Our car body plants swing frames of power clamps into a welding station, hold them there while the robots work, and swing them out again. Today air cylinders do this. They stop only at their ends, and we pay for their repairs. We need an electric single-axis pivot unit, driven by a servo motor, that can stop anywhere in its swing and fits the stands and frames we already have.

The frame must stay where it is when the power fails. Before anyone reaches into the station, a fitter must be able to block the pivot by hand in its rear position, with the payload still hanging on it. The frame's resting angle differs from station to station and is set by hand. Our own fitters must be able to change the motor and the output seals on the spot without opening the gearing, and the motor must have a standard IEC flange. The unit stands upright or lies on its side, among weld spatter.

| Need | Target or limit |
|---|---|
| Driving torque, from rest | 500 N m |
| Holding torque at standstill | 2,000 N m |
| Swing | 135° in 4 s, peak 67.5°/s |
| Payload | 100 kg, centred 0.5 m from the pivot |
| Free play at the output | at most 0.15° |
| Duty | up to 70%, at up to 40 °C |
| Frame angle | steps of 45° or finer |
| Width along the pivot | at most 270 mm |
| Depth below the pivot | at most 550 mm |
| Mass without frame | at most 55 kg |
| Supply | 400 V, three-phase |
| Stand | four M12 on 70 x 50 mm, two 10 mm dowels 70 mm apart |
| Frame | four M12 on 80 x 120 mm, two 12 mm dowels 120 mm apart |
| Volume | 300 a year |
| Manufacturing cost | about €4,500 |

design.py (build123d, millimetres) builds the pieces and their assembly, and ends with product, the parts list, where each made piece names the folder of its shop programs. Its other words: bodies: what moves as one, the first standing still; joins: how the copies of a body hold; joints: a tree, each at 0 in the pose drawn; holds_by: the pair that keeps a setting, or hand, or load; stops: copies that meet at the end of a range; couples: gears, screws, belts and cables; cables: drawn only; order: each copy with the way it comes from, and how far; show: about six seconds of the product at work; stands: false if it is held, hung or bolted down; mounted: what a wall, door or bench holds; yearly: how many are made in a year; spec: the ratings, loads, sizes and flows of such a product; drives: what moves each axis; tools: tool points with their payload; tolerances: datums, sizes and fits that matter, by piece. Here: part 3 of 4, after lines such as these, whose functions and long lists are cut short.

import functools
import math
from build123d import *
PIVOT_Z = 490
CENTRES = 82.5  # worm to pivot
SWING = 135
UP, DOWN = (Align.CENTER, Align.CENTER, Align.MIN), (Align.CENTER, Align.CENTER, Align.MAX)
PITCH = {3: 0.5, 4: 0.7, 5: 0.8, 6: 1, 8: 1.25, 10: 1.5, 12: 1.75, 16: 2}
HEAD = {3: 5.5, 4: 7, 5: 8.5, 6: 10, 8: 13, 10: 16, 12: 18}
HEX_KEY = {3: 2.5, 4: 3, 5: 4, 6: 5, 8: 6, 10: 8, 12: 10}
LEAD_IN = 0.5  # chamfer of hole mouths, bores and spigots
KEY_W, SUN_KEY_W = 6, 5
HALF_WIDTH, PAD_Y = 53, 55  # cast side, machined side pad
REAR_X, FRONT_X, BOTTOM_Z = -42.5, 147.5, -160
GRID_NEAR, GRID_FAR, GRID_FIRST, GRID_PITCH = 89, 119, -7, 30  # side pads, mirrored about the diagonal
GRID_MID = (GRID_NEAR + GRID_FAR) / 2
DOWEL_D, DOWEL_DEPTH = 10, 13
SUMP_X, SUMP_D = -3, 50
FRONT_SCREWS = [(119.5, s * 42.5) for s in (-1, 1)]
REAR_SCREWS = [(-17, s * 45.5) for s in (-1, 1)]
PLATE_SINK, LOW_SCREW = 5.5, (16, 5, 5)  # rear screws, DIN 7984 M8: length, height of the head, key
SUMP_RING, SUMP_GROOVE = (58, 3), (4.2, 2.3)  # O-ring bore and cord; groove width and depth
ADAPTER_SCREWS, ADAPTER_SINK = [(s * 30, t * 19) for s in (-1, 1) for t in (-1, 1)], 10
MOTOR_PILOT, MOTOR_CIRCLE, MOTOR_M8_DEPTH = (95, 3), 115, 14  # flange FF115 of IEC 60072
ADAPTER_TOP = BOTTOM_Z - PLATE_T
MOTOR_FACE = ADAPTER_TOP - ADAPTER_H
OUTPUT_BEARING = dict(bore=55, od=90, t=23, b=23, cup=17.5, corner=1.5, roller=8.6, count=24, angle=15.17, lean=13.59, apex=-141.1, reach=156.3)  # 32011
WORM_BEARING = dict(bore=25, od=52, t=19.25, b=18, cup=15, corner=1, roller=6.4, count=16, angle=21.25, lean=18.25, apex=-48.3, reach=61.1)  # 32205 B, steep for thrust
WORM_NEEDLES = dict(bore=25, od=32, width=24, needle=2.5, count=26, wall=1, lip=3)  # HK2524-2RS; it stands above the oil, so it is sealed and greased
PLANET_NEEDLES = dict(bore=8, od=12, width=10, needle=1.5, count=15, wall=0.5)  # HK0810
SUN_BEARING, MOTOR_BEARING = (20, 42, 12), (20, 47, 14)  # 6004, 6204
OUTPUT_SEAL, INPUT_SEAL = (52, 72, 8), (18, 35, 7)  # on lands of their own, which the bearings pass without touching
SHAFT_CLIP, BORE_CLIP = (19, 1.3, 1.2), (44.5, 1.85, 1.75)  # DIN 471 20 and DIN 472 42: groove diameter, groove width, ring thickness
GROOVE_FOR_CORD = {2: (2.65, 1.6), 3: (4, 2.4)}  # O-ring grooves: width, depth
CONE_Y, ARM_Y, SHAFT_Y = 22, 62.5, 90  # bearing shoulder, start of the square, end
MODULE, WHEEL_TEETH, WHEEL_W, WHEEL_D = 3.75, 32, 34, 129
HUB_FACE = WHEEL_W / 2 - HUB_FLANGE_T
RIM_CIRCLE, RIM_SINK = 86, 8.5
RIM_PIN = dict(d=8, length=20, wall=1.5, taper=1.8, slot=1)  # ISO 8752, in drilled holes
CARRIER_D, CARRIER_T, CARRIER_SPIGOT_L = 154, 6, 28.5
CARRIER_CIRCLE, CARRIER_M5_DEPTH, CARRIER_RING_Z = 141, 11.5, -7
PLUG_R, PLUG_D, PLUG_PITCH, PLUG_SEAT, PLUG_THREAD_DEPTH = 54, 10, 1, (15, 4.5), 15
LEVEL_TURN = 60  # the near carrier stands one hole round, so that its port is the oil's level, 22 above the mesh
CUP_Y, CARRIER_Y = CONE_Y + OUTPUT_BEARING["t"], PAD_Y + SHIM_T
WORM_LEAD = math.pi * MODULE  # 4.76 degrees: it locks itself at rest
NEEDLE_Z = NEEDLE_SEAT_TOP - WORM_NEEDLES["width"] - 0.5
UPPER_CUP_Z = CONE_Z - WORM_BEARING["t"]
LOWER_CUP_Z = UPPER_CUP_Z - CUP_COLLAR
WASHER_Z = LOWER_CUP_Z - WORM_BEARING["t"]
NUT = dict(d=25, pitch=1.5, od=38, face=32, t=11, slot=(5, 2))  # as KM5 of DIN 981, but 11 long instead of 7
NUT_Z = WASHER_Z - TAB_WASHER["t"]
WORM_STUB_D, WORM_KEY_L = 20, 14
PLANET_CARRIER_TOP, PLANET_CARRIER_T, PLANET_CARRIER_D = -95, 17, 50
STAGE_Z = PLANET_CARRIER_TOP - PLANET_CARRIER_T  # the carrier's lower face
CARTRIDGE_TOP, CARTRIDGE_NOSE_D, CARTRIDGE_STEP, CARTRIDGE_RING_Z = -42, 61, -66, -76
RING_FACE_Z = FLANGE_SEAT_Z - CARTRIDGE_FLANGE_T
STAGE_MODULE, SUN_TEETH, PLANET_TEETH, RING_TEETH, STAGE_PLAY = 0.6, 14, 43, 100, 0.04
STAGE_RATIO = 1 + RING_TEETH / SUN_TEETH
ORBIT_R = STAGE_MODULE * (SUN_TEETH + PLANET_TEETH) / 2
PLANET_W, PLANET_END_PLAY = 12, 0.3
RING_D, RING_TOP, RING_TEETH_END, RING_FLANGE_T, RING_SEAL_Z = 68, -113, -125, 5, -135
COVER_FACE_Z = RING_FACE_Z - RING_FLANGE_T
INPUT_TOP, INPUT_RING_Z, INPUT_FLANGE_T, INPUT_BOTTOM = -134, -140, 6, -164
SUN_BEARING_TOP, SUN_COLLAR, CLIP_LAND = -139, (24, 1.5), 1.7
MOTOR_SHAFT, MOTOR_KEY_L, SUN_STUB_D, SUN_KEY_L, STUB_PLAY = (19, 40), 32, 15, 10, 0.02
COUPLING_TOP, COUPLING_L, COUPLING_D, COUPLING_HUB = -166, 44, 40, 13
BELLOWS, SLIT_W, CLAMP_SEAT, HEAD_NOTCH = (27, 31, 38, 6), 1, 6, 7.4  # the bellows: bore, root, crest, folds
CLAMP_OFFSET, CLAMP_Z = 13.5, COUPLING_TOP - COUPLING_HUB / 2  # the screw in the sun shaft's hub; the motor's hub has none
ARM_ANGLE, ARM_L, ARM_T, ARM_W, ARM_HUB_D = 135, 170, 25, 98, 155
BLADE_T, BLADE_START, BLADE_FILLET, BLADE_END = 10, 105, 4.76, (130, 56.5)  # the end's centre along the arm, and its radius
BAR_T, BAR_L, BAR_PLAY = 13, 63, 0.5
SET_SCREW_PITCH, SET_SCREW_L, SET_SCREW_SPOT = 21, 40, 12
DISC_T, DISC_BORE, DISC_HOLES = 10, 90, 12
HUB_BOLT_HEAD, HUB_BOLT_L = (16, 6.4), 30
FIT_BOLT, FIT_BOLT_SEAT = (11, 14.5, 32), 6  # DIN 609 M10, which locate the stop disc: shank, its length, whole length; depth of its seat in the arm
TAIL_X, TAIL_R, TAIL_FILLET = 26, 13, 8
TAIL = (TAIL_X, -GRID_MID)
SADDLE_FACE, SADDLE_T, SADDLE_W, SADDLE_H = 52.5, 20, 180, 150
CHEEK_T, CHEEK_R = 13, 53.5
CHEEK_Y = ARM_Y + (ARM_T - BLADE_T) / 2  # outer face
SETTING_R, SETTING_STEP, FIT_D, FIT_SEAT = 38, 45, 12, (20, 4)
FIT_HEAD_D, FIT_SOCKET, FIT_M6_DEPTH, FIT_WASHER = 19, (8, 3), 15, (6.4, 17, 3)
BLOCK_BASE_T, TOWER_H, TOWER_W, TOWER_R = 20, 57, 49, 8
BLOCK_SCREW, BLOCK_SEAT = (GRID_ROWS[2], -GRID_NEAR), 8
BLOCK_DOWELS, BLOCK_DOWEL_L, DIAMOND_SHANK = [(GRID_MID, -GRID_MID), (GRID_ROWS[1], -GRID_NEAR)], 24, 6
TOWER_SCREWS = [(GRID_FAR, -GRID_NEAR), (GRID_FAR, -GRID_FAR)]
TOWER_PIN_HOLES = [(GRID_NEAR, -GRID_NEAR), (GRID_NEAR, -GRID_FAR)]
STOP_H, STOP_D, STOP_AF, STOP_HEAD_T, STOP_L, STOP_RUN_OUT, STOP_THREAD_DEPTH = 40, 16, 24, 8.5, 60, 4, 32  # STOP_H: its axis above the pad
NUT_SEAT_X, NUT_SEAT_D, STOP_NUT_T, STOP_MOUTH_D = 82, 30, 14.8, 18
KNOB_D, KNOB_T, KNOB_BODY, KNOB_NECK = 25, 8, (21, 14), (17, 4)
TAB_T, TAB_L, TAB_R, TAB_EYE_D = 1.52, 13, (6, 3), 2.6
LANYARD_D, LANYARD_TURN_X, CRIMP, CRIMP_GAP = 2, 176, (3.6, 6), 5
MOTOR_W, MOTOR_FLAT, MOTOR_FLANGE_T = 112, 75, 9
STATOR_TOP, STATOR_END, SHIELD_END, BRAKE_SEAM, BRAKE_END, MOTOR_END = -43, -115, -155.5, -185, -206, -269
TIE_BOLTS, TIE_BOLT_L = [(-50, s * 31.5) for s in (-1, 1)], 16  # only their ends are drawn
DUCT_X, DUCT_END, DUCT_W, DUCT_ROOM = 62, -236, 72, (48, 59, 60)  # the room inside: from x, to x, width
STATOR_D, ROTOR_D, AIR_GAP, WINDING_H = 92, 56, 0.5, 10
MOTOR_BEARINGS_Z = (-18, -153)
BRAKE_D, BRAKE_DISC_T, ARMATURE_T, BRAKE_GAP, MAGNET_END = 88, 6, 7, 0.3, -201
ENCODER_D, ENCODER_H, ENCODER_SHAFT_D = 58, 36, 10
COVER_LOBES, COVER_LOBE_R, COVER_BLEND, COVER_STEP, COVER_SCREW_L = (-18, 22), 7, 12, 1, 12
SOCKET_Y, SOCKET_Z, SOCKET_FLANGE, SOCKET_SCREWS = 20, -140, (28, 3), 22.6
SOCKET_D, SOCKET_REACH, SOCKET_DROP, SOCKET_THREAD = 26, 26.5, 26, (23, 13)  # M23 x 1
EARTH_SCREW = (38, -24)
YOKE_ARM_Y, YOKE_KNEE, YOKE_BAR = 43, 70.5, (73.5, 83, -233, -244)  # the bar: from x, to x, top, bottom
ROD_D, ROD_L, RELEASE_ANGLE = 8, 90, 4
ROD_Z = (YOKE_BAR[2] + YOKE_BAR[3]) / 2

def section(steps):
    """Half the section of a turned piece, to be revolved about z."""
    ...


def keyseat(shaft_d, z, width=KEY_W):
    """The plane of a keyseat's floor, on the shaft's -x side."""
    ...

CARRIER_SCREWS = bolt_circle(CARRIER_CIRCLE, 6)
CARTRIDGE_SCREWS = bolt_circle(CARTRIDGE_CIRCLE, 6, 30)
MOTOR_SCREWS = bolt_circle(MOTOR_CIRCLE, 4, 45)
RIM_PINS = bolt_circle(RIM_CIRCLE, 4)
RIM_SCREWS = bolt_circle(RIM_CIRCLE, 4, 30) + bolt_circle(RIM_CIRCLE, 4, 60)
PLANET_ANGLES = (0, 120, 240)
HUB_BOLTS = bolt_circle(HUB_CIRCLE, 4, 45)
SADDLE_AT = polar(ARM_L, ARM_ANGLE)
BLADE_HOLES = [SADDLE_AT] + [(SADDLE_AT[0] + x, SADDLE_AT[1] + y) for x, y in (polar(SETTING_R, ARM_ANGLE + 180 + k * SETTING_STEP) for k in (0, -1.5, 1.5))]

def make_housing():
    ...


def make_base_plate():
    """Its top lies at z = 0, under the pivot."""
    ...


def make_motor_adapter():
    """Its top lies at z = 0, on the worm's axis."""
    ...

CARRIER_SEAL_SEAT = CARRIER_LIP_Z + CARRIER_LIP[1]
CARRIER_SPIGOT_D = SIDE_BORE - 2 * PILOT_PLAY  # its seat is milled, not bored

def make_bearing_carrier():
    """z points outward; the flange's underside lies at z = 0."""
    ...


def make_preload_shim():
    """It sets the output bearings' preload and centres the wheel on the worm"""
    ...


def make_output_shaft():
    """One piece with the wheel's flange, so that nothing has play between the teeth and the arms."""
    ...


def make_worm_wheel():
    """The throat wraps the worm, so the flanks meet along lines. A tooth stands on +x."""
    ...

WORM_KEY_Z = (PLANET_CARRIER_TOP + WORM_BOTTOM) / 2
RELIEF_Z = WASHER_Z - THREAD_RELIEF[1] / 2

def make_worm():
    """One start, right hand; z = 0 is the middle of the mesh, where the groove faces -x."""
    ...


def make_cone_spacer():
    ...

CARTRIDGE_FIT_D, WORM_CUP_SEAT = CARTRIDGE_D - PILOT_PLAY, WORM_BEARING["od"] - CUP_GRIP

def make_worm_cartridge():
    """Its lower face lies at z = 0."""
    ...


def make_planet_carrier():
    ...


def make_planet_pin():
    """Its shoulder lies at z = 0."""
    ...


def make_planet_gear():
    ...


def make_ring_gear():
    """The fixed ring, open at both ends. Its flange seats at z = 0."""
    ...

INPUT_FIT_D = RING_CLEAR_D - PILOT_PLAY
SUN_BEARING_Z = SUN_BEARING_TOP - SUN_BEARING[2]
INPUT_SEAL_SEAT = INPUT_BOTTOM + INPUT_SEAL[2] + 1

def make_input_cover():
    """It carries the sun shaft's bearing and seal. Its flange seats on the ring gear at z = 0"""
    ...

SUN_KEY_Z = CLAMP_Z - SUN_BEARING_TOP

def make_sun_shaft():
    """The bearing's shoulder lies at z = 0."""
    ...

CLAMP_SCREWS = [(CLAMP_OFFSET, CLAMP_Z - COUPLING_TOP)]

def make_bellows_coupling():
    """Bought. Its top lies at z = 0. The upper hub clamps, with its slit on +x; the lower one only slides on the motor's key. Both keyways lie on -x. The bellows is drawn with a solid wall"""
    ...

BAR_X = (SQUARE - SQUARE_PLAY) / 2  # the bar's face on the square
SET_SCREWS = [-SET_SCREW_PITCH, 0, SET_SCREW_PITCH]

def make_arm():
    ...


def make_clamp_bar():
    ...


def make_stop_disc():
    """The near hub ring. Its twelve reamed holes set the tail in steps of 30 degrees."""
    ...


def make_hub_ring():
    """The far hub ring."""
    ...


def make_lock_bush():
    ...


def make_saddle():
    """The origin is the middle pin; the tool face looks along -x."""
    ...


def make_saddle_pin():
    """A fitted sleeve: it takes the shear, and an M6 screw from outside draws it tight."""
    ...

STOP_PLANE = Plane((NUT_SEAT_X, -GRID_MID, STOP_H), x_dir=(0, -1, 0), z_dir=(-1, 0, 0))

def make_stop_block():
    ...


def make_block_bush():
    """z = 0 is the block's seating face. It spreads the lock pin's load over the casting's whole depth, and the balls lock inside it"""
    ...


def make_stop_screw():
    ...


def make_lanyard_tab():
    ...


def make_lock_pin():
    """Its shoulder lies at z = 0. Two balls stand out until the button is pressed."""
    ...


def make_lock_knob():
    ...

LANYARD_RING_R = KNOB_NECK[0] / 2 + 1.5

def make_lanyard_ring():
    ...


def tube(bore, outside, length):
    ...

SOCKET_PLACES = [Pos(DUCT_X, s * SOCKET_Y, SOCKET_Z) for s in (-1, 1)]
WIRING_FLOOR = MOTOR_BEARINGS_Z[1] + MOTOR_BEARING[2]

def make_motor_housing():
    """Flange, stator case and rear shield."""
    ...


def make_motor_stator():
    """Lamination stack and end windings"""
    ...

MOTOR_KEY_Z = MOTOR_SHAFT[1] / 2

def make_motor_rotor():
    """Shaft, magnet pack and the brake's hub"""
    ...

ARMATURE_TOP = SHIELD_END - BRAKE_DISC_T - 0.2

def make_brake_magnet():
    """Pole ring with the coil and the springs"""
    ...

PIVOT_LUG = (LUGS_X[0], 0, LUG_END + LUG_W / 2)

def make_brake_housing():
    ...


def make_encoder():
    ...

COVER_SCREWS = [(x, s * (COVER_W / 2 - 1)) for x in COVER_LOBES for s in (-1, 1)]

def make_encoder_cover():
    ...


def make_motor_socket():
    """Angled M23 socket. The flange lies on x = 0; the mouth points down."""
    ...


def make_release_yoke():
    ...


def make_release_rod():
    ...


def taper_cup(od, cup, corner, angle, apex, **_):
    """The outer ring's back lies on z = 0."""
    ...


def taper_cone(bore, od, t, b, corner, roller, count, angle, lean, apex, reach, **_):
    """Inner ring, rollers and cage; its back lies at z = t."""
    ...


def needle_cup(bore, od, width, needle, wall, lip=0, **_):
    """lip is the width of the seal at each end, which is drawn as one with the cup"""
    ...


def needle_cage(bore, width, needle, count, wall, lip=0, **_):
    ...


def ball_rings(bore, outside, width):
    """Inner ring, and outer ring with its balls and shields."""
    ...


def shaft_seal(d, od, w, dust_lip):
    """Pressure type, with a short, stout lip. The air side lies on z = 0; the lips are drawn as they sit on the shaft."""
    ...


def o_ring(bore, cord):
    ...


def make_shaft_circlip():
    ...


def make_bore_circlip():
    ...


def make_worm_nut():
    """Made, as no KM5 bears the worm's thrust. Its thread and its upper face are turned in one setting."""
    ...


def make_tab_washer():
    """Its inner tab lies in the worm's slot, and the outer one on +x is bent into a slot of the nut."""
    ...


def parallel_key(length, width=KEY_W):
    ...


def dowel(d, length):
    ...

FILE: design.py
@functools.cache
def spring_pin(d, length, wall, taper, slot):
    """Drawn as it sits, with its middle at z = 0; the slot lies on -y, in the line of the load."""
    with BuildPart() as pin:
        revolve(section([(d - 2 * wall, -length / 2), (d - wall, -length / 2), (d, taper - length / 2), (d, length / 2 - taper), (d - wall, length / 2), (d - 2 * wall, length / 2)]))
        Box(slot, d, length, align=(Align.CENTER, Align.MAX, Align.CENTER), mode=Mode.SUBTRACT)
    return pin.part


def make_diamond_pin():
    """The half that enters the housing is relieved along x, toward the round dowel."""
    half, land, slim = BLOCK_DOWEL_L / 2, 2, DOWEL_D - 0.03
    with BuildPart() as pin:
        revolve(section([(0, 0), (slim, 0, LEAD_IN), (slim, half), (DIAMOND_SHANK, half), (DIAMOND_SHANK, BLOCK_DOWEL_L, LEAD_IN), (0, BLOCK_DOWEL_L)]))
        with BuildSketch():
            Circle(DOWEL_D)
            Polygon((0.35 * DOWEL_D, 0), (land / 2, DOWEL_D / 2), (-land / 2, DOWEL_D / 2), (-0.35 * DOWEL_D, 0), (-land / 2, -DOWEL_D / 2), (land / 2, -DOWEL_D / 2), align=None, mode=Mode.SUBTRACT)
        extrude(amount=half, mode=Mode.SUBTRACT)
    return pin.part


def hexagon(across_flats, z):
    with BuildSketch(Plane.XY.offset(z)) as outline:
        RegularPolygon(across_flats / 2, 6, major_radius=False)
    return outline.sketch.face()


@functools.cache
def cap_screw(size, length):
    with BuildPart() as screw:
        revolve(section([(0, -length), (size, -length, min(0.6, 0.12 * size)), (size, 0), (HEAD[size], 0), (HEAD[size], size, 0.09 * size), (0, size)]))
        extrude(hexagon(HEX_KEY[size], size), amount=-0.55 * size, mode=Mode.SUBTRACT)
    return screw.part


@functools.cache
def make_low_head_screw():
    length, high, key = LOW_SCREW
    with BuildPart() as screw:
        revolve(section([(0, -length), (8, -length, 0.6), (8, 0), (HEAD[8], 0), (HEAD[8], high, 0.7), (0, high)]))
        extrude(hexagon(key, high), amount=-0.75 * high, mode=Mode.SUBTRACT)
    return screw.part


@functools.cache
def countersunk_screw(size, length):
    with BuildPart() as screw:
        revolve(section([(0, -length), (size, -length, 0.1 * size), (size, -0.62 * size), (2.24 * size, 0), (0, 0)]))
        extrude(hexagon(0.6 * size, 0), amount=-0.44 * size, mode=Mode.SUBTRACT)
    return screw.part


@functools.cache
def set_screw(size, length):
    with BuildPart() as screw:
        revolve(section([(0, -length), (size, -length, 0.6), (size, 0), (0, 0)]))
        extrude(hexagon(size / 2, 0), amount=-0.6 * size, mode=Mode.SUBTRACT)
    return screw.part


def hex_head(across_flats, high):
    corners = across_flats / math.cos(math.radians(30)) + 0.1
    ease = (corners - across_flats) / 2 * math.tan(math.radians(30))
    with BuildPart() as head:
        extrude(hexagon(across_flats, 0), amount=high)
        revolve(section([(0, 0), (across_flats - 0.1, 0), (corners, ease), (corners, high - ease), (across_flats - 0.1, high), (0, high)]), mode=Mode.INTERSECT)
    return head.part


@functools.cache
def make_hub_bolt():
    with BuildPart() as bolt:
        add(hex_head(*HUB_BOLT_HEAD))
        revolve(section([(0, -HUB_BOLT_L), (10, -HUB_BOLT_L, 0.6), (10, 0), (0, 0)]))
    return bolt.part


@functools.cache
def make_fitted_bolt():
    shank, plain, length = FIT_BOLT
    with BuildPart() as bolt:
        add(hex_head(*HUB_BOLT_HEAD))
        revolve(section([(0, -length), (10, -length, 0.6), (10, -plain), (shank, LEAD_IN - plain), (shank, 0), (0, 0)]))
    return bolt.part


def make_stop_nut():
    with BuildPart() as nut:
        add(hex_head(STOP_AF, STOP_NUT_T))
        Cylinder(STOP_D / 2, STOP_NUT_T, align=UP, mode=Mode.SUBTRACT)
    return nut.part


def make_oil_plug():
    with BuildPart() as plug:
        revolve(section([(0, -8), (PLUG_D, -8, 0.7), (PLUG_D, -1.5), (PLUG_D - 1.6, -1.5), (PLUG_D - 1.6, 0), (14, 0), (14, 3, 0.5), (0, 3)]))
        extrude(hexagon(5, 3), amount=-5, mode=Mode.SUBTRACT)
    return plug.part


# ======== Places
PIVOT = Pos(0, 0, PIVOT_Z)
FLIP = Rot(180, 0, 0)
FACING = PIVOT * Rot(90, 0, 0)  # plates as seen from the near side; z points to the viewer
OUTWARD = [FACING, PIVOT * Rot(-90, 0, 0)]  # near side, far side
MOTOR = PIVOT * Pos(CENTRES, 0, MOTOR_FACE)
SIDES = (1, -1)
DISC_Y = ARM_Y + ARM_T + DISC_T
TOWER_Y = PAD_Y + TOWER_H
DOWEL_LINE = math.degrees(math.atan2(BLOCK_DOWELS[0][1] - BLOCK_DOWELS[1][1], BLOCK_DOWELS[0][0] - BLOCK_DOWELS[1][0]))
PIN_PLACE = FACING * Pos(*TOWER_PIN_HOLES[1], TOWER_Y)
RING_H = KNOB_BODY[1] + KNOB_NECK[1] / 2
CARRIER_RING = (CARRIER_SPIGOT_D - 2 * GROOVE_FOR_CORD[3][1], 3)
CARTRIDGE_RING = (CARTRIDGE_FIT_D - 2 * GROOVE_FOR_CORD[3][1], 3)
RING_GEAR_RING = (RING_D + 2 * GROOVE_FOR_CORD[2][1] - 2 * 2, 2)
INPUT_RING = (INPUT_FIT_D - 2 * GROOVE_FOR_CORD[2][1], 2)
CARRIER_PLACES = [side * Pos(0, 0, CARRIER_Y) * Rot(0, 0, turn) for side, turn in zip(OUTWARD, (LEVEL_TURN, 0))]


def on_worm(z, x=0, y=0):
    return PIVOT * Pos(CENTRES + x, y, z)


PLANET_PLACES = [on_worm(STAGE_Z) * Rot(0, 0, a) * Pos(ORBIT_R, 0) for a in PLANET_ANGLES]
PLANET_TURNS = [Pos(0, 0, -PLANET_END_PLAY - PLANET_W) * Rot(0, 0, -a * RING_TEETH / PLANET_TEETH) for a in PLANET_ANGLES]
NEEDLE_DROP = Pos(0, 0, -PLANET_END_PLAY - (PLANET_W + PLANET_NEEDLES["width"]) / 2)
FIT_PLACES = [FACING * Pos(x, y, s * (CHEEK_Y - CHEEK_T + FIT_SEAT[1])) * Rot(90 + 90 * s, 0, 0) for s in SIDES for x, y in BLADE_HOLES[:2]]
WASHER_PLACES = [FACING * Pos(x, y, s * (CHEEK_Y + BLADE_T)) * Rot(90 - 90 * s, 0, 0) for s in SIDES for x, y in BLADE_HOLES[:2]]
STOP_PLACE = FACING * Pos(TAIL_X + TAIL_R + STOP_HEAD_T, -GRID_MID, PAD_Y + STOP_H) * Rot(0, -90, 0)
LANYARD_ENDS = [(GRID_MID + TAB_L, -TOWER_Y - LANYARD_D, PIVOT_Z - GRID_MID), (GRID_NEAR + LANYARD_RING_R + 1, -TOWER_Y - RING_H, PIVOT_Z - GRID_FAR)]

if __name__ == "__main__":
    carrier, shim, output_cup, output_cone = make_bearing_carrier(), make_preload_shim(), taper_cup(**OUTPUT_BEARING), taper_cone(**OUTPUT_BEARING)

    worm_cup, worm_cone = taper_cup(**WORM_BEARING), taper_cone(**WORM_BEARING)
    planet, planet_pin, planet_cup, planet_needles = make_planet_gear(), make_planet_pin(), needle_cup(**PLANET_NEEDLES), needle_cage(**PLANET_NEEDLES)
    sun_inner, sun_outer = ball_rings(*SUN_BEARING)
    motor_inner, motor_outer = ball_rings(*MOTOR_BEARING)
    arm, bar, saddle_pin, socket = make_arm(), make_clamp_bar(), make_saddle_pin(), make_motor_socket()
    assembly = Compound(children=[
        PIVOT * make_housing(),  # Housing-1
        PIVOT * Pos(0, 0, BOTTOM_Z) * make_base_plate(),  # Base plate-1
        PIVOT * Pos(SUMP_X, 0, BOTTOM_Z - SUMP_GROOVE[1] / 2) * o_ring(*SUMP_RING),  # Sump O-ring-1
        *[PIVOT * Pos(x, y, ADAPTER_TOP) * FLIP * tube(8.4, 16, 1.6) for x, y in FRONT_SCREWS],  # Plate washer
        *[PIVOT * Pos(x, y, ADAPTER_TOP - 1.6) * FLIP * cap_screw(8, 25) for x, y in FRONT_SCREWS],  # Front plate screw
        *[PIVOT * Pos(x, y, ADAPTER_TOP + PLATE_SINK) * FLIP * make_low_head_screw() for x, y in REAR_SCREWS],  # Rear plate screw, thread lock
        on_worm(ADAPTER_TOP) * make_motor_adapter(),  # Motor adapter-1
        *[on_worm(MOTOR_FACE + ADAPTER_SINK, x, y) * FLIP * cap_screw(6, 50) for x, y in ADAPTER_SCREWS],  # Adapter screw
        *[place * carrier for place in CARRIER_PLACES],  # Bearing carrier
        *[place * Pos(0, 0, CARRIER_RING_Z) * o_ring(*CARRIER_RING) for place in CARRIER_PLACES],  # Carrier O-ring
        *[place * Pos(0, 0, CARRIER_SEAL_SEAT + OUTPUT_SEAL[2]) * FLIP * shaft_seal(*OUTPUT_SEAL, True) for place in CARRIER_PLACES],  # Output seal
        *[side * Pos(0, 0, PAD_Y) * shim for side in OUTWARD],  # Preload shim
        *[place * Pos(x, y, CARRIER_T - 0.1) * countersunk_screw(5, 16) for place in CARRIER_PLACES for x, y in CARRIER_SCREWS],  # Carrier screw, thread lock
        *[place * Pos(0, PLUG_R, CARRIER_T - PLUG_SEAT[1]) * tube(10.2, 13.5, 1) for place in CARRIER_PLACES],  # Plug sealing ring
        *[place * Pos(0, PLUG_R, CARRIER_T - PLUG_SEAT[1] + 1) * make_oil_plug() for place in CARRIER_PLACES],  # Oil plug
        *[side * Pos(0, 0, CUP_Y) * FLIP * output_cup for side in OUTWARD],  # Output bearing outer ring
        *[side * Pos(0, 0, CUP_Y) * FLIP * output_cone for side in OUTWARD],  # Output bearing inner ring
        FACING * make_output_shaft(),  # Output shaft-1
        FACING * make_worm_wheel(),  # Worm wheel-1
        *[FACING * Pos(x, y, RIM_SINK - WHEEL_W / 2) * FLIP * cap_screw(8, 25) for x, y in RIM_SCREWS],  # Wheel screw, thread lock
        *[FACING * Pos(x, y, HUB_FACE) * Rot(0, 0, math.degrees(math.atan2(y, x))) * spring_pin(**RIM_PIN) for x, y in RIM_PINS],  # Wheel pin
        on_worm(0) * make_worm(),  # Worm-1
        on_worm(NEEDLE_Z) * needle_cup(**WORM_NEEDLES),  # Worm needle bearing cup-1
        on_worm(NEEDLE_Z) * needle_cage(**WORM_NEEDLES),  # Worm needle bearing needles-1
        on_worm(RING_FACE_Z) * make_worm_cartridge(),  # Worm cartridge-1
        on_worm(CARTRIDGE_RING_Z) * o_ring(*CARTRIDGE_RING),  # Cartridge O-ring-1
        *[place * worm_cup for place in (on_worm(UPPER_CUP_Z), on_worm(LOWER_CUP_Z) * FLIP)],  # Worm bearing outer ring
        *[place * worm_cone for place in (on_worm(UPPER_CUP_Z), on_worm(LOWER_CUP_Z) * FLIP)],  # Worm bearing inner ring
        on_worm(WASHER_Z + WORM_BEARING["b"]) * make_cone_spacer(),  # Cone spacer-1
        on_worm(WASHER_Z) * make_tab_washer(),  # Tab washer-1
        on_worm(NUT_Z) * make_worm_nut(),  # Worm lock nut-1
        on_worm(0) * keyseat(WORM_STUB_D, WORM_KEY_Z).location * parallel_key(WORM_KEY_L),  # Worm key-1
        on_worm(STAGE_Z) * make_planet_carrier(),  # Planet carrier-1
        *[place * planet_pin for place in PLANET_PLACES],  # Planet pin
        *[place * turn * planet for place, turn in zip(PLANET_PLACES, PLANET_TURNS)],  # Planet gear
        *[place * NEEDLE_DROP * planet_cup for place in PLANET_PLACES],  # Planet needle bearing cup
        *[place * NEEDLE_DROP * planet_needles for place in PLANET_PLACES],  # Planet needle bearing needles
        on_worm(RING_FACE_Z) * make_ring_gear(),  # Ring gear-1
        on_worm(RING_SEAL_Z) * o_ring(*RING_GEAR_RING),  # Ring gear O-ring-1
        on_worm(COVER_FACE_Z) * make_input_cover(),  # Input cover-1
        on_worm(INPUT_RING_Z) * o_ring(*INPUT_RING),  # Input cover O-ring-1
        *[on_worm(COVER_FACE_Z - INPUT_FLANGE_T, x, y) * FLIP * cap_screw(6, 35) for x, y in CARTRIDGE_SCREWS],  # Cartridge screw
        on_worm(SUN_BEARING_TOP) * make_sun_shaft(),  # Sun shaft-1
        on_worm(SUN_BEARING_Z) * sun_inner,  # Sun bearing inner ring-1
        on_worm(SUN_BEARING_Z) * sun_outer,  # Sun bearing outer ring-1
        on_worm(SUN_BEARING_Z - SHAFT_CLIP[2]) * make_shaft_circlip(),  # Shaft circlip-1
        on_worm(SUN_BEARING_TOP) * make_bore_circlip(),  # Bore circlip-1
        on_worm(INPUT_SEAL_SEAT - INPUT_SEAL[2]) * shaft_seal(*INPUT_SEAL, False),  # Input seal-1
        on_worm(SUN_BEARING_TOP) * keyseat(SUN_STUB_D, SUN_KEY_Z, SUN_KEY_W).location * parallel_key(SUN_KEY_L, SUN_KEY_W),  # Sun shaft key-1
        on_worm(COUPLING_TOP) * make_bellows_coupling(),  # Bellows coupling-1
        on_worm(CLAMP_Z, CLAMP_OFFSET, -CLAMP_SEAT) * Rot(90, 0, 0) * cap_screw(4, 16),  # Coupling screw, thread lock-1
        MOTOR * make_motor_housing(),  # Motor housing-1
        MOTOR * make_motor_stator(),  # Motor stator-1
        MOTOR * make_motor_rotor(),  # Motor rotor-1
        MOTOR * keyseat(MOTOR_SHAFT[0], MOTOR_KEY_Z).location * parallel_key(MOTOR_KEY_L),  # Motor key-1
        *[MOTOR * Pos(0, 0, z) * motor_inner for z in MOTOR_BEARINGS_Z],  # Motor bearing inner ring
        *[MOTOR * Pos(0, 0, z) * motor_outer for z in MOTOR_BEARINGS_Z],  # Motor bearing outer ring
        MOTOR * make_brake_housing(),  # Brake housing-1
        MOTOR * Pos(0, 0, ARMATURE_TOP + 0.1) * tube(MOTOR_BEARING[0], BRAKE_D - 8, BRAKE_DISC_T),  # Brake disc-1
        MOTOR * Pos(0, 0, ARMATURE_TOP - ARMATURE_T) * tube(30, BRAKE_D, ARMATURE_T),  # Brake armature-1
        MOTOR * make_brake_magnet(),  # Brake magnet-1
        MOTOR * Pos(0, 0, BRAKE_END) * make_encoder(),  # Encoder-1
        MOTOR * make_encoder_cover(),  # Encoder cover-1
        *[MOTOR * Pos(x, y, BRAKE_END) * FLIP * cap_screw(5, TIE_BOLT_L) for x, y in TIE_BOLTS],  # Motor tie bolt
        *[MOTOR * Pos(x, y, MOTOR_END + 0.1) * FLIP * countersunk_screw(4, COVER_SCREW_L) for x, y in COVER_SCREWS],  # Encoder cover screw
        MOTOR * SOCKET_PLACES[0] * socket,  # Power socket-1
        MOTOR * SOCKET_PLACES[1] * socket,  # Signal socket-1
        MOTOR * make_release_yoke(),  # Release yoke-1
        MOTOR * Pos(YOKE_BAR[1], 0, ROD_Z) * Rot(0, 90, 0) * make_release_rod(),  # Release rod-1
        *[MOTOR * Pos(x, y, -MOTOR_FLANGE_T) * FLIP * cap_screw(8, 20) for x, y in MOTOR_SCREWS],  # Motor screw
        *[FACING * Pos(0, 0, s * (ARM_Y + ARM_T / 2)) * arm for s in SIDES],  # Arm
        *[FACING * Pos(BAR_X + BAR_T / 2, 0, s * (ARM_Y + ARM_T / 2)) * bar for s in SIDES],  # Clamp bar
        *[FACING * Pos(BAR_X + BAR_T + SET_SCREW_L, y, s * (ARM_Y + ARM_T / 2)) * Rot(0, 90, 0) * set_screw(10, SET_SCREW_L) for s in SIDES for y in SET_SCREWS],  # Arm set screw, thread lock
        FACING * Pos(0, 0, DISC_Y) * make_stop_disc(),  # Stop disc-1
        FACING * Pos(*TAIL, DISC_Y) * make_lock_bush(),  # Lock bush-1
        OUTWARD[1] * Pos(0, 0, DISC_Y) * make_hub_ring(),  # Hub ring-1
        *[FACING * Pos(x, y, DISC_Y) * Rot(0, 0, 45) * make_fitted_bolt() for x, y in HUB_BOLTS],  # Fitted bolt, thread lock
        *[OUTWARD[1] * Pos(x, y, DISC_Y) * Rot(0, 0, 45) * make_hub_bolt() for x, y in HUB_BOLTS],  # Hub bolt, thread lock
        PIVOT * Pos(SADDLE_AT[0], 0, SADDLE_AT[1]) * make_saddle(),  # Saddle-1
        *[place * Rot(0, 0, 30) * saddle_pin for place in FIT_PLACES],  # Saddle pin
        *[place * tube(*FIT_WASHER) for place in WASHER_PLACES],  # Saddle washer
        *[place * Pos(0, 0, FIT_WASHER[2]) * cap_screw(6, 16) for place in WASHER_PLACES],  # Saddle screw, thread lock
        FACING * Pos(0, 0, PAD_Y) * make_stop_block(),  # Stop block-1
        FACING * Pos(*TAIL, PAD_Y) * make_block_bush(),  # Block bush-1
        FACING * Pos(*BLOCK_DOWELS[0], PAD_Y - BLOCK_DOWEL_L / 2) * dowel(DOWEL_D, BLOCK_DOWEL_L),  # Block dowel-1
        FACING * Pos(*BLOCK_DOWELS[1], PAD_Y - BLOCK_DOWEL_L / 2) * Rot(0, 0, DOWEL_LINE) * make_diamond_pin(),  # Diamond pin-1
        *[FACING * Pos(x, y, TOWER_Y) * Rot(0, 0, 30) * cap_screw(12, 75) for x, y in TOWER_SCREWS],  # Tower screw
        FACING * Pos(*BLOCK_SCREW, PAD_Y + BLOCK_SEAT) * cap_screw(12, 25),  # Block screw, thread lock-1
        STOP_PLACE * make_stop_screw(),  # Stop screw-1
        FACING * Pos(NUT_SEAT_X, -GRID_MID, PAD_Y + STOP_H) * Rot(0, -90, 0) * make_stop_nut(),  # Stop nut-1
        FACING * Pos(GRID_MID, -GRID_MID, TOWER_Y) * make_lanyard_tab(),  # Lanyard tab-1
        FACING * Pos(GRID_MID, -GRID_MID, TOWER_Y + TAB_T) * cap_screw(5, 8),  # Tab screw, thread lock-1
        PIN_PLACE * make_lock_pin(),  # Lock pin-1
        PIN_PLACE * Pos(0, 0, KNOB_BODY[1] + KNOB_NECK[1]) * make_lock_knob(),  # Lock pin knob-1
        PIN_PLACE * Pos(0, 0, RING_H) * make_lanyard_ring(),  # Lanyard ring-1
        *[Pos(x + CRIMP_GAP, y, z) * Rot(0, 90, 0) * tube(LANYARD_D, *CRIMP) for x, y, z in LANYARD_ENDS],  # Lanyard ferrule
    ])


def copies(name, *numbers):
    return [f"{name}-{k}" for k in numbers or (1,)]


def each(name, count):
    return copies(name, *range(1, count + 1))


def made(name, material, finish, **more):
    return {name: {"folder": name.lower().replace(" ", "_"), "material": material, "finish": finish, **more}}


def unit(bought, material, finish, grams, **more):
    return {"bought": bought, "material": material, "finish": finish, "grams": grams, **more}


def thread(male, d, pitch, start, end):
    return {"male": male, "d": d, "pitch": pitch, "from": list(start), "to": list(end)}


def put(names, way, travel, **more):
    return {"put": names, "from": list(way), "travel": travel, **more}


def lead(d, finish, *points):
    """A wire inside the motor, through points measured from the middle of its flange."""
    way = [Vector(CENTRES + x, y, PIVOT_Z + MOTOR_FACE + z) for x, y, z in points]
    heading = [(way[min(k + 1, len(way) - 1)] - way[max(k - 1, 0)]).normalized() for k in range(len(way))]
    return {"d": d, "finish": finish, "through": [["housing", [round(v, 2) for v in p], [round(v, 2) for v in h]] for p, h in zip(way, heading)]}


def from_socket(side, y, z):
    """From a contact of the power (-1) or signal (1) socket, round its elbow, into the motor."""
    x, y = DUCT_X + SOCKET_REACH, side * SOCKET_Y + y
    return [(x + z, y, SOCKET_Z - SOCKET_DROP), (x + z, y, SOCKET_Z - 14), (x - 14, y, SOCKET_Z + z), (DUCT_X + 2, y, SOCKET_Z + z)]


def carrier_steps(k, inward, outward):
    return [{"put": copies("Bearing carrier", k)}, put(copies("Output bearing outer ring", k), inward, 30), put(copies("Output seal", k), outward, 15),
            put(copies("Preload shim", k), inward, 35), put(copies("Carrier O-ring", k), inward, 25)]


ABOVE, BELOW, NEAR, FAR, FRONT, REAR = (0, 0, 1), (0, 0, -1), (0, -1, 0), (0, 1, 0), (1, 0, 0), (-1, 0, 0)
SERVO = "brake servo motor 400 V 2 kW 6.4 N m 3000 rpm, flange FF115, with 10 N m spring brake, hand release, PTC thermal protector and multiturn absolute encoder, short-time torque 10 N m or more"
LOCK_PIN = "ball lock pin 12 x 40 in hardened stainless 1.4542, with red button, ring and lanyard"
OUTPUT_TAPER, WORM_TAPER = "taper roller bearing 32011, 55 x 90 x 23", "taper roller bearing 32205 B, 25 x 52 x 19.25"
WORM_NEEDLE, PLANET_NEEDLE = "drawn cup needle bearing HK2524-2RS, 25 x 32 x 24, sealed and greased for life", "drawn cup needle bearing HK0810, 8 x 12 x 10"
CUP_STEEL, NEEDLE_STEEL = "case-hardened sheet steel", "bearing steel 100Cr6 needles in a steel cage"
CAST_LOOK, BILLET_LOOK, PLATED, MOTOR_BLACK = "#8790a6 aluminium", "#8a93a8 aluminium", "nickel", "#3a3a3a paint"
MOTOR_FIXED = ["Motor housing-1", "Motor stator-1", *each("Motor bearing outer ring", 2), "Brake housing-1", "Brake armature-1", "Brake magnet-1", "Encoder-1", "Encoder cover-1", "Power socket-1", "Signal socket-1",
               *each("Motor tie bolt", 2), *each("Encoder cover screw", 4)]
MOTOR_TURNING = ["Motor rotor-1", *each("Motor bearing inner ring", 2), "Brake disc-1"]
WORM_AXIS = [CENTRES, 0, PIVOT_Z]
LANYARD_SPAN = Vector(0, *LANYARD_ENDS[1][1:]) - Vector(0, *LANYARD_ENDS[0][1:])
LANYARD_LEGS = [[(x, *end[1:]) for x in (end[0], end[0] + CRIMP_GAP + CRIMP[1] / 2, LANYARD_TURN_X - LANYARD_SPAN.length / 2)] for end in LANYARD_ENDS]
LANYARD = [*[(p, FRONT) for p in LANYARD_LEGS[0]], (Vector(LANYARD_TURN_X, *LANYARD_ENDS[0][1:]) + LANYARD_SPAN / 2, LANYARD_SPAN.normalized()), *[(p, REAR) for p in reversed(LANYARD_LEGS[1])]]
WINDING_Z, DUCT_MID = STATOR_END - WINDING_H, sum(DUCT_ROOM[:2]) / 2

product = {
    "name": "Electric pivot unit, single-axis servo positioner",
    "yearly": 300,
    "pieces": {
        **made("Housing", "aluminium A356", CAST_LOOK),
        **made("Base plate", "aluminium 6061-T6", BILLET_LOOK),
        **made("Motor adapter", "aluminium 6061-T6", BILLET_LOOK),
        **made("Bearing carrier", "aluminium 7075-T6", "black anodised aluminium"),
        **made("Output shaft", "alloy steel 42CrMo4", "steel"),
        **made("Preload shim", "stainless steel 304", "stainless steel"),
        **made("Cone spacer", "alloy steel 42CrMo4", "steel"),
        **made("Worm lock nut", "alloy steel 42CrMo4", "steel", threads=[thread(False, NUT["d"], NUT["pitch"], (0, 0, 0), (0, 0, -NUT["t"]))]),
        **made("Worm cartridge", "aluminium 7075-T6", "aluminium"),
        **made("Planet carrier", "alloy steel 42CrMo4", "steel"),
        **made("Planet pin", "case-hardening steel 16MnCr5", "steel"),
        **made("Planet gear", "case-hardening steel 16MnCr5", "steel"),
        **made("Ring gear", "alloy steel 42CrMo4", "steel"),
        **made("Sun shaft", "case-hardening steel 16MnCr5", "steel"),
        **made("Input cover", "aluminium 6061-T6", "aluminium"),
        **made("Arm", "structural steel S355", PLATED),
        **made("Clamp bar", "alloy steel 42CrMo4", PLATED),
        **made("Stop disc", "structural steel S355", PLATED),
        **made("Hub ring", "structural steel S355", PLATED),
        **made("Lock bush", "alloy steel 42CrMo4", PLATED),
        **made("Saddle", "structural steel S355", PLATED),
        **made("Saddle pin", "alloy steel 42CrMo4", "blackened steel"),
        **made("Stop block", "aluminium A356", CAST_LOOK, threads=[thread(False, STOP_D, PITCH[STOP_D], STOP_PLANE.origin, STOP_PLANE.offset(-STOP_THREAD_DEPTH).origin)]),
        **made("Block bush", "alloy steel 42CrMo4", PLATED),
        **made("Stop screw", "steel C45", "blackened steel", threads=[thread(True, STOP_D, PITCH[STOP_D], (0, 0, -STOP_L), (0, 0, -STOP_RUN_OUT))]),
        **made("Lanyard tab", "stainless steel 304", "stainless steel"),
        # Worm and wheel come from a gear maker as a numbered pair, bedded in together. At 500 N m the flanks bear 430 MPa, of 500 allowed;
        # at 2,000 N m the roots are sheared with 150 MPa, and the bronze yields in shear at 270.
        "Worm": unit("shaft worm of a matched set 32:1, centres 82.5, module 3.75, right hand, case hardened 60 HRC, flanks and seats ground", "case-hardening steel 16MnCr5", "steel", 1130,
                     threads=[thread(True, NUT["d"], NUT["pitch"], (0, 0, PLANET_CARRIER_TOP), (0, 0, RELIEF_Z))]),
        "Worm wheel": unit("throated wheel rim of a matched set 32:1, centres 82.5, module 3.75, spun-cast manganese bronze CuZn25Al5", "bronze", "bronze", 1650),
        "Bellows coupling": unit("metal bellows coupling 10 N m, 40 x 44, steel hubs with keyways, one clamped and bored 15, one plain and bored 19 F7, for 0.2 of offset", "steel", "steel", 210,
                                 threads=[thread(False, 4, PITCH[4], (x, SLIT_W / 2, z), (x, COUPLING_D / 3, z)) for x, z in CLAMP_SCREWS]),
        "Motor housing": unit(SERVO, "aluminium", MOTOR_BLACK, 1900),
        "Motor stator": unit(SERVO, "steel", "copper", 2200),
        "Motor rotor": unit(SERVO, "steel", "steel", 1750),
        "Motor bearing inner ring": unit(SERVO, "steel", "steel", 35),
        "Motor bearing outer ring": unit(SERVO, "steel", "steel", 70),
        "Brake housing": unit(SERVO, "aluminium", MOTOR_BLACK, 650),
        "Brake disc": unit(SERVO, "aluminium", "dark grey plastic", 80),
        "Brake armature": unit(SERVO, "steel", "steel", 290),
        "Brake magnet": unit(SERVO, "steel", "zinc steel", 1050),
        "Encoder": unit(SERVO, "aluminium", "aluminium", 200),
        "Encoder cover": unit(SERVO, "aluminium", MOTOR_BLACK, 350),
        "Motor tie bolt": unit(SERVO, "steel", "zinc steel", 4),
        "Encoder cover screw": unit(SERVO, "steel", "zinc steel", 1.4),
        "Power socket": unit(SERVO, "zinc", MOTOR_BLACK, 110),
        "Signal socket": unit(SERVO, "zinc", MOTOR_BLACK, 110),
        "Release yoke": unit(SERVO, "steel", MOTOR_BLACK, 240),
        "Release rod": unit(SERVO, "steel", "#58595b paint", 40),
        "Output bearing outer ring": unit(OUTPUT_TAPER, "steel", "steel", 150),
        "Output bearing inner ring": unit(OUTPUT_TAPER, "steel", "steel", 410),
        "Worm bearing outer ring": unit(WORM_TAPER, "steel", "steel", 70),
        "Worm bearing inner ring": unit(WORM_TAPER, "steel", "steel", 120),
        "Worm needle bearing cup": unit(WORM_NEEDLE, CUP_STEEL, "bright steel", 24),
        "Worm needle bearing needles": unit(WORM_NEEDLE, NEEDLE_STEEL, "bright steel", 13),
        "Planet needle bearing cup": unit(PLANET_NEEDLE, CUP_STEEL, "bright steel", 1.65),
        "Planet needle bearing needles": unit(PLANET_NEEDLE, NEEDLE_STEEL, "bright steel", 1.35),
        "Sun bearing inner ring": {"bought": "BEARING 6004"},
        "Sun bearing outer ring": {"bought": "BEARING 6004"},
        "Tab washer": unit("tab washer MB5, DIN 5406, 25 x 42 x 1.25", "steel", "steel", 6),
        "Shaft circlip": unit("shaft circlip DIN 471 20 x 1.2, groove 19 x 1.3", "spring steel", "blackened steel", 1.3, flexible=True),
        "Bore circlip": unit("bore circlip DIN 472 42 x 1.75, groove 44.5 x 1.85", "spring steel", "blackened steel", 5.4, flexible=True),
        "Worm key": unit("parallel key DIN6885 A 6 x 6 x 14", "steel", "steel", 3.6),
        "Motor key": unit("parallel key DIN6885 A 6 x 6 x 32", "steel", "steel", 8.7),
        "Sun shaft key": unit("parallel key DIN6885 A 5 x 5 x 10", "steel", "steel", 1.8),
        # The rim's screws hold 1,100 N m by friction; its four pins shear at 3,700 N m, and give to the errors of place of their holes.
        "Wheel pin": unit("slotted spring pin ISO 8752 8 x 20, heavy duty, 42.76 kN", "spring steel", "oiled spring steel", 4.4),
        "Block dowel": unit("hardened dowel pin 10 m6 x 24, ISO 8734", "steel", "steel", 14.7),
        "Diamond pin": unit("hardened diamond locating pin, 6 m6 shank, 9.97 head, 24 long", "steel", "steel", 7),
        # The case has no breather, as the unit is mounted upright or lying down: its seals bear the pressure and heat of the rated 70% duty.
        "Output seal": unit("rotary shaft seal 52 x 72 x 8, pressure lip for 2 bar and dust lip, fkm", "rubber FKM", "black rubber", 35),
        "Input seal": unit("rotary shaft seal 18 x 35 x 7, pressure lip for 2 bar at 3000 rpm, fkm", "rubber FKM", "black rubber", 10),
        "Sump O-ring": {"bought": "ORING 58x3"},
        "Carrier O-ring": {"bought": "ORING 125x3"},
        "Cartridge O-ring": {"bought": "ORING 69x3"},
        "Ring gear O-ring": {"bought": "ORING 68x2"},
        "Input cover O-ring": {"bought": "ORING 58x2"},
        "Oil plug": unit("screw plug DIN908 M10x1, steel, hexagon socket 5", "steel", "zinc steel", 7.3, threads=[thread(True, PLUG_D, PLUG_PITCH, (0, 0, -1.5), (0, 0, -8))]),
        "Plug sealing ring": unit("flat sealing ring DIN 7603 10 x 13.5 x 1, copper", "copper", "copper", 0.6),
        "Lock pin": unit(LOCK_PIN, "stainless steel", "stainless steel", 80),
        "Lock pin knob": unit(LOCK_PIN, "aluminium", "#b02a30 paint", 9),
        "Lanyard ring": unit(LOCK_PIN, "stainless steel", "stainless steel", 1.5),
        "Lanyard ferrule": unit("crimp ferrule for 2 mm wire rope", "aluminium", "aluminium", 0.2),
        "Plate washer": {"bought": "ISO7089 M8"},
        "Saddle washer": unit("heavy washer DIN 6340 6.4 x 17 x 3", "steel", "steel", 4.6),
        "Front plate screw": {"bought": "ISO4762 M8x25", "finish": PLATED},
        "Rear plate screw, thread lock": unit("low head socket cap screw DIN 7984 M8x16", "steel", PLATED, 9.6, threads=[thread(True, 8, PITCH[8], (0, 0, 0), (0, 0, -LOW_SCREW[0]))]),
        "Adapter screw": {"bought": "ISO4762 M6x50"},
        "Carrier screw, thread lock": {"bought": "ISO10642 M5x16"},
        "Wheel screw, thread lock": {"bought": "ISO4762 M8x25"},
        "Cartridge screw": {"bought": "ISO4762 M6x35"},
        "Coupling screw, thread lock": {"bought": "ISO4762 M4x16"},
        "Motor screw": {"bought": "ISO4762 M8x20", "finish": PLATED},
        "Arm set screw, thread lock": {"bought": "ISO4026 M10x40"},
        "Fitted bolt, thread lock": unit("hexagon fit bolt DIN 609 M10x32, 8.8, shank 11 k6", "steel", PLATED, 33, threads=[thread(True, 10, PITCH[10], (0, 0, -FIT_BOLT[1]), (0, 0, -FIT_BOLT[2]))]),
        "Hub bolt, thread lock": {"bought": "ISO4017 M10x30", "finish": PLATED},
        "Saddle screw, thread lock": {"bought": "ISO4762 M6x16", "finish": PLATED},
        "Tower screw": {"bought": "ISO4762 M12x75", "finish": PLATED},
        "Block screw, thread lock": {"bought": "ISO4762 M12x25", "finish": PLATED},
        "Tab screw, thread lock": {"bought": "ISO4762 M5x8", "finish": PLATED},
        "Stop nut": {"bought": "ISO4032 M16", "finish": "zinc steel"},
    },
    # Rollers, needles and cages are drawn as one with the ring or shaft that they run on
    "bodies": {
        "housing": ["Housing-1"],
        "arm": ["Output shaft-1", "Worm wheel-1", *each("Wheel screw, thread lock", 8), *each("Wheel pin", 4), *each("Output bearing inner ring", 2), *each("Arm", 2), *each("Clamp bar", 2), *each("Arm set screw, thread lock", 6),
                "Stop disc-1", "Lock bush-1", "Hub ring-1", *each("Fitted bolt, thread lock", 4), *each("Hub bolt, thread lock", 4), "Saddle-1", *each("Saddle pin", 4), *each("Saddle washer", 4), *each("Saddle screw, thread lock", 4)],
        "worm": ["Worm-1", "Worm needle bearing needles-1", *each("Worm bearing inner ring", 2), "Cone spacer-1", "Tab washer-1", "Worm lock nut-1", "Worm key-1", "Planet carrier-1", *each("Planet pin", 3), *each("Planet needle bearing needles", 3)],
        **{f"planet {k}": [f"Planet gear-{k}", f"Planet needle bearing cup-{k}"] for k in (1, 2, 3)},
        "yoke": ["Release yoke-1", "Release rod-1"],
        "sun": ["Sun shaft-1", "Sun shaft key-1", "Sun bearing inner ring-1", "Shaft circlip-1", "Bellows coupling-1", "Coupling screw, thread lock-1"],
        "rotor": [*MOTOR_TURNING, "Motor key-1"],
    },
    "joins": [
        ["Worm needle bearing cup-1", "Housing-1", "press"],
        *[[f"Output bearing outer ring-{k}", f"Bearing carrier-{k}", "press"] for k in (1, 2)],
        *[[f"Output bearing inner ring-{k}", "Output shaft-1", "press"] for k in (1, 2)],
        *[[f"Output seal-{k}", f"Bearing carrier-{k}", "press"] for k in (1, 2)],
        *[[pin_copy, seat, "press"] for pin_copy in each("Wheel pin", 4) for seat in ("Output shaft-1", "Worm wheel-1")],
        *[[f"Worm bearing outer ring-{k}", "Worm cartridge-1", "press"] for k in (1, 2)],
        *[[f"Worm bearing inner ring-{k}", "Worm-1", "press"] for k in (1, 2)],
        ["Planet carrier-1", "Worm-1", "press"],
        *[[f"Planet pin-{k}", "Planet carrier-1", "press"] for k in (1, 2, 3)],
        *[[f"Planet needle bearing cup-{k}", f"Planet gear-{k}", "press"] for k in (1, 2, 3)],
        ["Sun bearing inner ring-1", "Sun shaft-1", "press"],
        ["Input seal-1", "Input cover-1", "press"],
        ["Shaft circlip-1", "Sun shaft-1", "snap"],
        ["Bore circlip-1", "Input cover-1", "snap"],
        ["Bellows coupling-1", "Sun shaft-1", "clamp"],
        ["Motor key-1", "Motor rotor-1", "press"],  # the coupling only slides on it, so that the motor comes off at any angle
        ["Lock bush-1", "Stop disc-1", "press"],
        ["Lock pin-1", "Stop block-1", "snap"],  # its two balls lock behind the hole until the button is pressed; it comes out by hand, and is drawn parked
        ["Block bush-1", "Stop block-1", "press"],
        ["Block dowel-1", "Stop block-1", "press"],
        ["Diamond pin-1", "Stop block-1", "press"],
    ],
    "joints": [
        {"name": "pivot", "type": "hinge", "on": "housing", "moves": "arm", "at": [0, 0, PIVOT_Z], "axis": list(FAR), "range": [0, SWING]},
        {"name": "worm", "type": "hinge", "on": "housing", "moves": "worm", "at": WORM_AXIS, "axis": list(ABOVE)},
        *[{"name": f"planet {k + 1}", "type": "hinge", "on": "worm", "moves": f"planet {k + 1}", "at": list(place.position), "axis": list(ABOVE)} for k, place in enumerate(PLANET_PLACES)],
        {"name": "sun", "type": "hinge", "on": "housing", "moves": "sun", "at": WORM_AXIS, "axis": list(ABOVE)},
        {"name": "rotor", "type": "hinge", "on": "housing", "moves": "rotor", "at": list(MOTOR.position), "axis": list(ABOVE)},
        {"name": "brake release", "type": "hinge", "on": "housing", "moves": "yoke", "at": list((MOTOR * Pos(PIVOT_LUG)).position), "axis": list(FAR), "range": [0, RELEASE_ANGLE],
         "holds_by": ["Release yoke-1", "Brake housing-1"]},  # the brake's springs pull the yoke back on its lugs; it keeps no other setting
    ],
    # The saddle is set by hand, by moving its outer pins from hole to hole; here it is fixed to the arms
    "stops": [{"joint": "pivot", "at": 0, "between": ["Stop disc-1", "Stop screw-1"]}],
    "couples": [
        {"follows": "worm", "drive": "pivot", "ratio": WHEEL_TEETH, "between": ["Worm-1", "Worm wheel-1"]},
        *[{"follows": f"planet {k}", "drive": "worm", "ratio": -RING_TEETH / PLANET_TEETH, "between": [f"Planet gear-{k}", "Ring gear-1"]} for k in (1, 2, 3)],
        {"follows": "sun", "drive": "planet 1", "ratio": -STAGE_RATIO * PLANET_TEETH / RING_TEETH, "between": ["Sun shaft-1", "Planet gear-1"]},
        {"follows": "rotor", "drive": "sun", "ratio": 1, "between": ["Motor key-1", "Bellows coupling-1"]},
    ],

    # The worm gets 6 N m x 8.14 x 0.97, less 1 of drag: 46.4 N m. Times 32 and the mesh's efficiency that is 502 N m from rest at a friction of 0.15,
    # 645 at 0.10, and 745 running. In the first second of a start the converter allows 7 N m, which gives 587 and 755 from rest. 2,930 rpm / 260.6 = 67.5 degrees a second. The 10 N m brake holds 2,600 N m without the worm's help.
    # Duty: two cycles a minute at 500 N m lose about 90 W, which warms the case by 30 K.
    "drives": [{"joint": "pivot", "by": ["Motor stator-1", "Motor rotor-1"], "rated": 500, "peak": 755, "speed": 67.5, "brake": True}],
    "tools": [{"on": "Saddle-1", "at": [round(SADDLE_AT[0] - SADDLE_FACE, 1), 0, round(PIVOT_Z + SADDLE_AT[1], 1)], "payload_kg": 100}],
    # Supply rails, all from the frequency converter, which stands with its fuses in a cabinet of its own:
    #   400 V three-phase, 4.8 A lasting at the limit of 6 N m, 5.6 A in the first second of a start: power socket, leads U, V, W of 1.5 mm2 to the winding, earth to the case.
    #   400 V brake feed, 0.1 A, switched by the converter's brake output: power socket, two leads to the brake's rectifier and coil.
    #   12 V encoder supply, 0.15 A, from the converter's 24 V system feed: signal socket, screened lead down the duct to the encoder.
    #   Winding temperature sensor, 1 mA from the converter's input: signal socket, twin lead to the end winding.
    #   Emergency stop: the cell's button reaches the converter over ProfiSafe; it ramps down in 0.4 s, cuts the torque and drops the brake.
    "cables": [
        *[lead(2.5, colour, *from_socket(-1, y, 4), (DUCT_ROOM[0], y - SOCKET_Y, SOCKET_Z + 5), (33, y - SOCKET_Y + 3, WINDING_Z)) for colour, y in (("brown plastic", -3), ("black plastic", 0), ("grey plastic", 3))],
        lead(2.5, "green and yellow plastic", *from_socket(-1, -4, 0), (DUCT_ROOM[0], -4 - SOCKET_Y, SOCKET_Z + 3), (*EARTH_SCREW, WIRING_FLOOR + 2)),
        *[lead(1.5, colour, *from_socket(-1, y, -2), (DUCT_MID, y - SOCKET_Y, SOCKET_Z - 12), (DUCT_MID, y - SOCKET_Y / 2 - 3, BRAKE_SEAM + 8), (BRAKE_D / 2 - 1, y - SOCKET_Y / 2 - 3, BRAKE_SEAM - 2)) for colour, y in (("red plastic", 2), ("blue plastic", 4))],
        lead(2, "white plastic", *from_socket(1, 0, 4), (DUCT_ROOM[0], SOCKET_Y, SOCKET_Z + 5), (33, SOCKET_Y - 3, WINDING_Z)),
        lead(3, "black plastic", *from_socket(1, 0, -1), (DUCT_MID, SOCKET_Y, SOCKET_Z - 12), (DUCT_MID, SOCKET_Y / 2, BRAKE_END - 6), (DUCT_MID - 12, SOCKET_Y / 4, BRAKE_END - 18), (ENCODER_D / 2, 0, BRAKE_END - 18)),
        {"d": LANYARD_D, "finish": "stainless steel", "through": [["housing", list(point), list(way)] for point, way in LANYARD]},
    ],
    "order": [
        {"put": ["Housing-1"]},
        put(["Worm needle bearing cup-1", "Worm needle bearing needles-1"], BELOW, 220),
        {"group": "far carrier", "steps": carrier_steps(2, NEAR, FAR)},
        put(["@far carrier"], FAR, 40),
        put(copies("Carrier screw, thread lock", *range(7, 13)), FAR, 20),
        {"group": "wheel", "steps": [
            {"put": ["Output shaft-1"]}, put(["Worm wheel-1"], FAR, 110), put(each("Wheel screw, thread lock", 8), FAR, 40), put(each("Wheel pin", 4), FAR, 40),
            put(["Output bearing inner ring-1"], NEAR, 70), put(["Output bearing inner ring-2"], FAR, 70)]},
        put(["@wheel"], NEAR, 150),
        # Both carriers are tried with thick packs of shims first. The shaft's end float is measured, and the packs are picked so that it is
        # 0.01 to 0.09 tight and the wheel lies within 0.05 of the worm's axis.
        {"group": "near carrier", "steps": carrier_steps(1, FAR, NEAR)},
        put(["@near carrier"], NEAR, 65),
        put(each("Carrier screw, thread lock", 6), NEAR, 20),
        {"group": "cartridge", "steps": [
            {"put": ["Worm cartridge-1"]}, put(["Worm bearing outer ring-1"], ABOVE, 20), put(["Worm bearing outer ring-2"], BELOW, 80), put(["Cartridge O-ring-1"], ABOVE, 40),
            put(["Ring gear O-ring-1"], BELOW, 10)]},
        *[{"group": f"planet {k}", "steps": [
            {"put": [f"Planet gear-{k}"]}, put([f"Planet needle bearing cup-{k}", f"Planet needle bearing needles-{k}"], ABOVE, 15), put([f"Planet pin-{k}"], BELOW, 30)]} for k in (1, 2, 3)],
        {"group": "planet carrier", "steps": [{"put": ["Planet carrier-1"]}, *[put([f"@planet {k}"], BELOW, 15) for k in (1, 2, 3)]]},
        {"group": "worm", "steps": [
            {"put": ["Worm-1"]}, put(["Worm bearing inner ring-1"], BELOW, 80), put(["Cone spacer-1"], BELOW, 60), put(["@cartridge"], BELOW, 75), put(["Worm bearing inner ring-2"], BELOW, 80),
            put(["Tab washer-1"], BELOW, 60), put(["Worm lock nut-1"], BELOW, 60),  # one tab is bent into the nut once that is tight
            {"put": ["Worm key-1"], "path": [[-5, 0, 0], [0, 0, -50]]}, put(["@planet carrier"], BELOW, 50)]},
        put(["@worm"], BELOW, 220, lead=WORM_LEAD, at=WORM_AXIS),
        {"group": "sun", "steps": [
            {"put": ["Sun shaft-1"]}, put(["Sun bearing inner ring-1", "Sun bearing outer ring-1"], BELOW, 45), put(["Shaft circlip-1"], BELOW, 35)]},
        {"group": "input cover", "steps": [
            {"put": ["Input cover-1"]}, put(["@sun"], ABOVE, 50), put(["Bore circlip-1"], ABOVE, 30), put(["Input seal-1"], BELOW, 30), put(["Input cover O-ring-1"], ABOVE, 30)]},
        put(["Ring gear-1"], BELOW, 55),
        put(["@input cover"], BELOW, 55),
        put(each("Cartridge screw", 6), BELOW, 45),
        put(["Sun shaft key-1"], REAR, 10),
        {"group": "coupling", "steps": [{"put": ["Bellows coupling-1"]}, put(["Coupling screw, thread lock-1"], NEAR, 30)]},
        put(["@coupling"], BELOW, 20),
        {"group": "base plate", "steps": [{"put": ["Base plate-1"]}, put(["Sump O-ring-1"], ABOVE, 10)]},
        put(["@base plate"], BELOW, 60),
        put(each("Plate washer", 2), BELOW, 10),
        put(each("Front plate screw", 2) + each("Rear plate screw, thread lock", 2), BELOW, 30),
        put(["Motor adapter-1"], BELOW, 50),
        put(each("Adapter screw", 4), BELOW, 65),
        # Synthetic worm oil, for life, goes in through the near port until it runs out there: 0.7 l with the motor down, which covers the mesh.
        put(["Plug sealing ring-2"], FAR, 10), put(["Oil plug-2"], FAR, 15), put(["Plug sealing ring-1"], NEAR, 10), put(["Oil plug-1"], NEAR, 15),
        {"group": "motor", "steps": [{"put": MOTOR_FIXED + MOTOR_TURNING + ["Release yoke-1", "Release rod-1"]}, put(["Motor key-1"], REAR, 10)]},
        put(["@motor"], BELOW, 55),
        *[{"put": [f"Motor screw-{k + 1}"], "path": [[0, 0, -21], [x, y, 0]]} for k, (x, y) in enumerate(MOTOR_SCREWS)],
        put(["Arm-1"], NEAR, 30), put(["Arm-2"], FAR, 30), put(["Clamp bar-1"], NEAR, 30), put(["Clamp bar-2"], FAR, 30),
        put(["Saddle-1"], ABOVE, 120),
        put(copies("Saddle pin", 1, 2), FAR, 25), put(copies("Saddle pin", 3, 4), NEAR, 25),
        put(copies("Saddle washer", 1, 2), NEAR, 10), put(copies("Saddle washer", 3, 4), FAR, 10),
        put(copies("Saddle screw, thread lock", 1, 2), NEAR, 20), put(copies("Saddle screw, thread lock", 3, 4), FAR, 20),
        put(each("Arm set screw, thread lock", 6), FRONT, 50),
        {"group": "stop block", "steps": [{"put": ["Stop block-1"]}, put(["Block dowel-1", "Diamond pin-1"], FAR, 20)]},
        put(["@stop block"], NEAR, 20),
        put(each("Tower screw", 2) + ["Block screw, thread lock-1"], NEAR, 80),
        {"group": "stop screw", "steps": [{"put": ["Stop screw-1"]}, put(["Stop nut-1"], FRONT, 45)]},
        put(["@stop screw"], REAR, 35),
        put(["Block bush-1"], NEAR, 60),  # after the stop screw, whose head passes over its seat; a puller takes it out by the balls' shoulder
        {"group": "stop disc", "steps": [{"put": ["Stop disc-1"]}, put(["Lock bush-1"], NEAR, 15)]},
        put(["@stop disc"], NEAR, 30), put(["Hub ring-1"], FAR, 15),
        put(each("Fitted bolt, thread lock", 4), NEAR, 35), put(each("Hub bolt, thread lock", 4), FAR, 35),
        # The stop screw is set against the tail while the lock pin stands in both bushes.
        put(["Lanyard tab-1"], NEAR, 15), put(["Tab screw, thread lock-1"], NEAR, 15),
        put(["Lock pin-1", "Lock pin knob-1", "Lanyard ring-1"], NEAR, 60),
        put(each("Lanyard ferrule", 2), NEAR, 30),  # they come crimped on the lanyard
    ],
    "show": [{"move": {"pivot": SWING}, "seconds": 4}, {"move": {"pivot": 0}, "seconds": 4}],
    "spec": {"grams": 46000, "volts": 400, "loads": [{"joint": "pivot", "newton_metres": 2000}], "mates": [["Motor adapter-1", f"PCD {MOTOR_CIRCLE}"], ["Housing-1", "M12"], ["Saddle-1", "M12"]]},
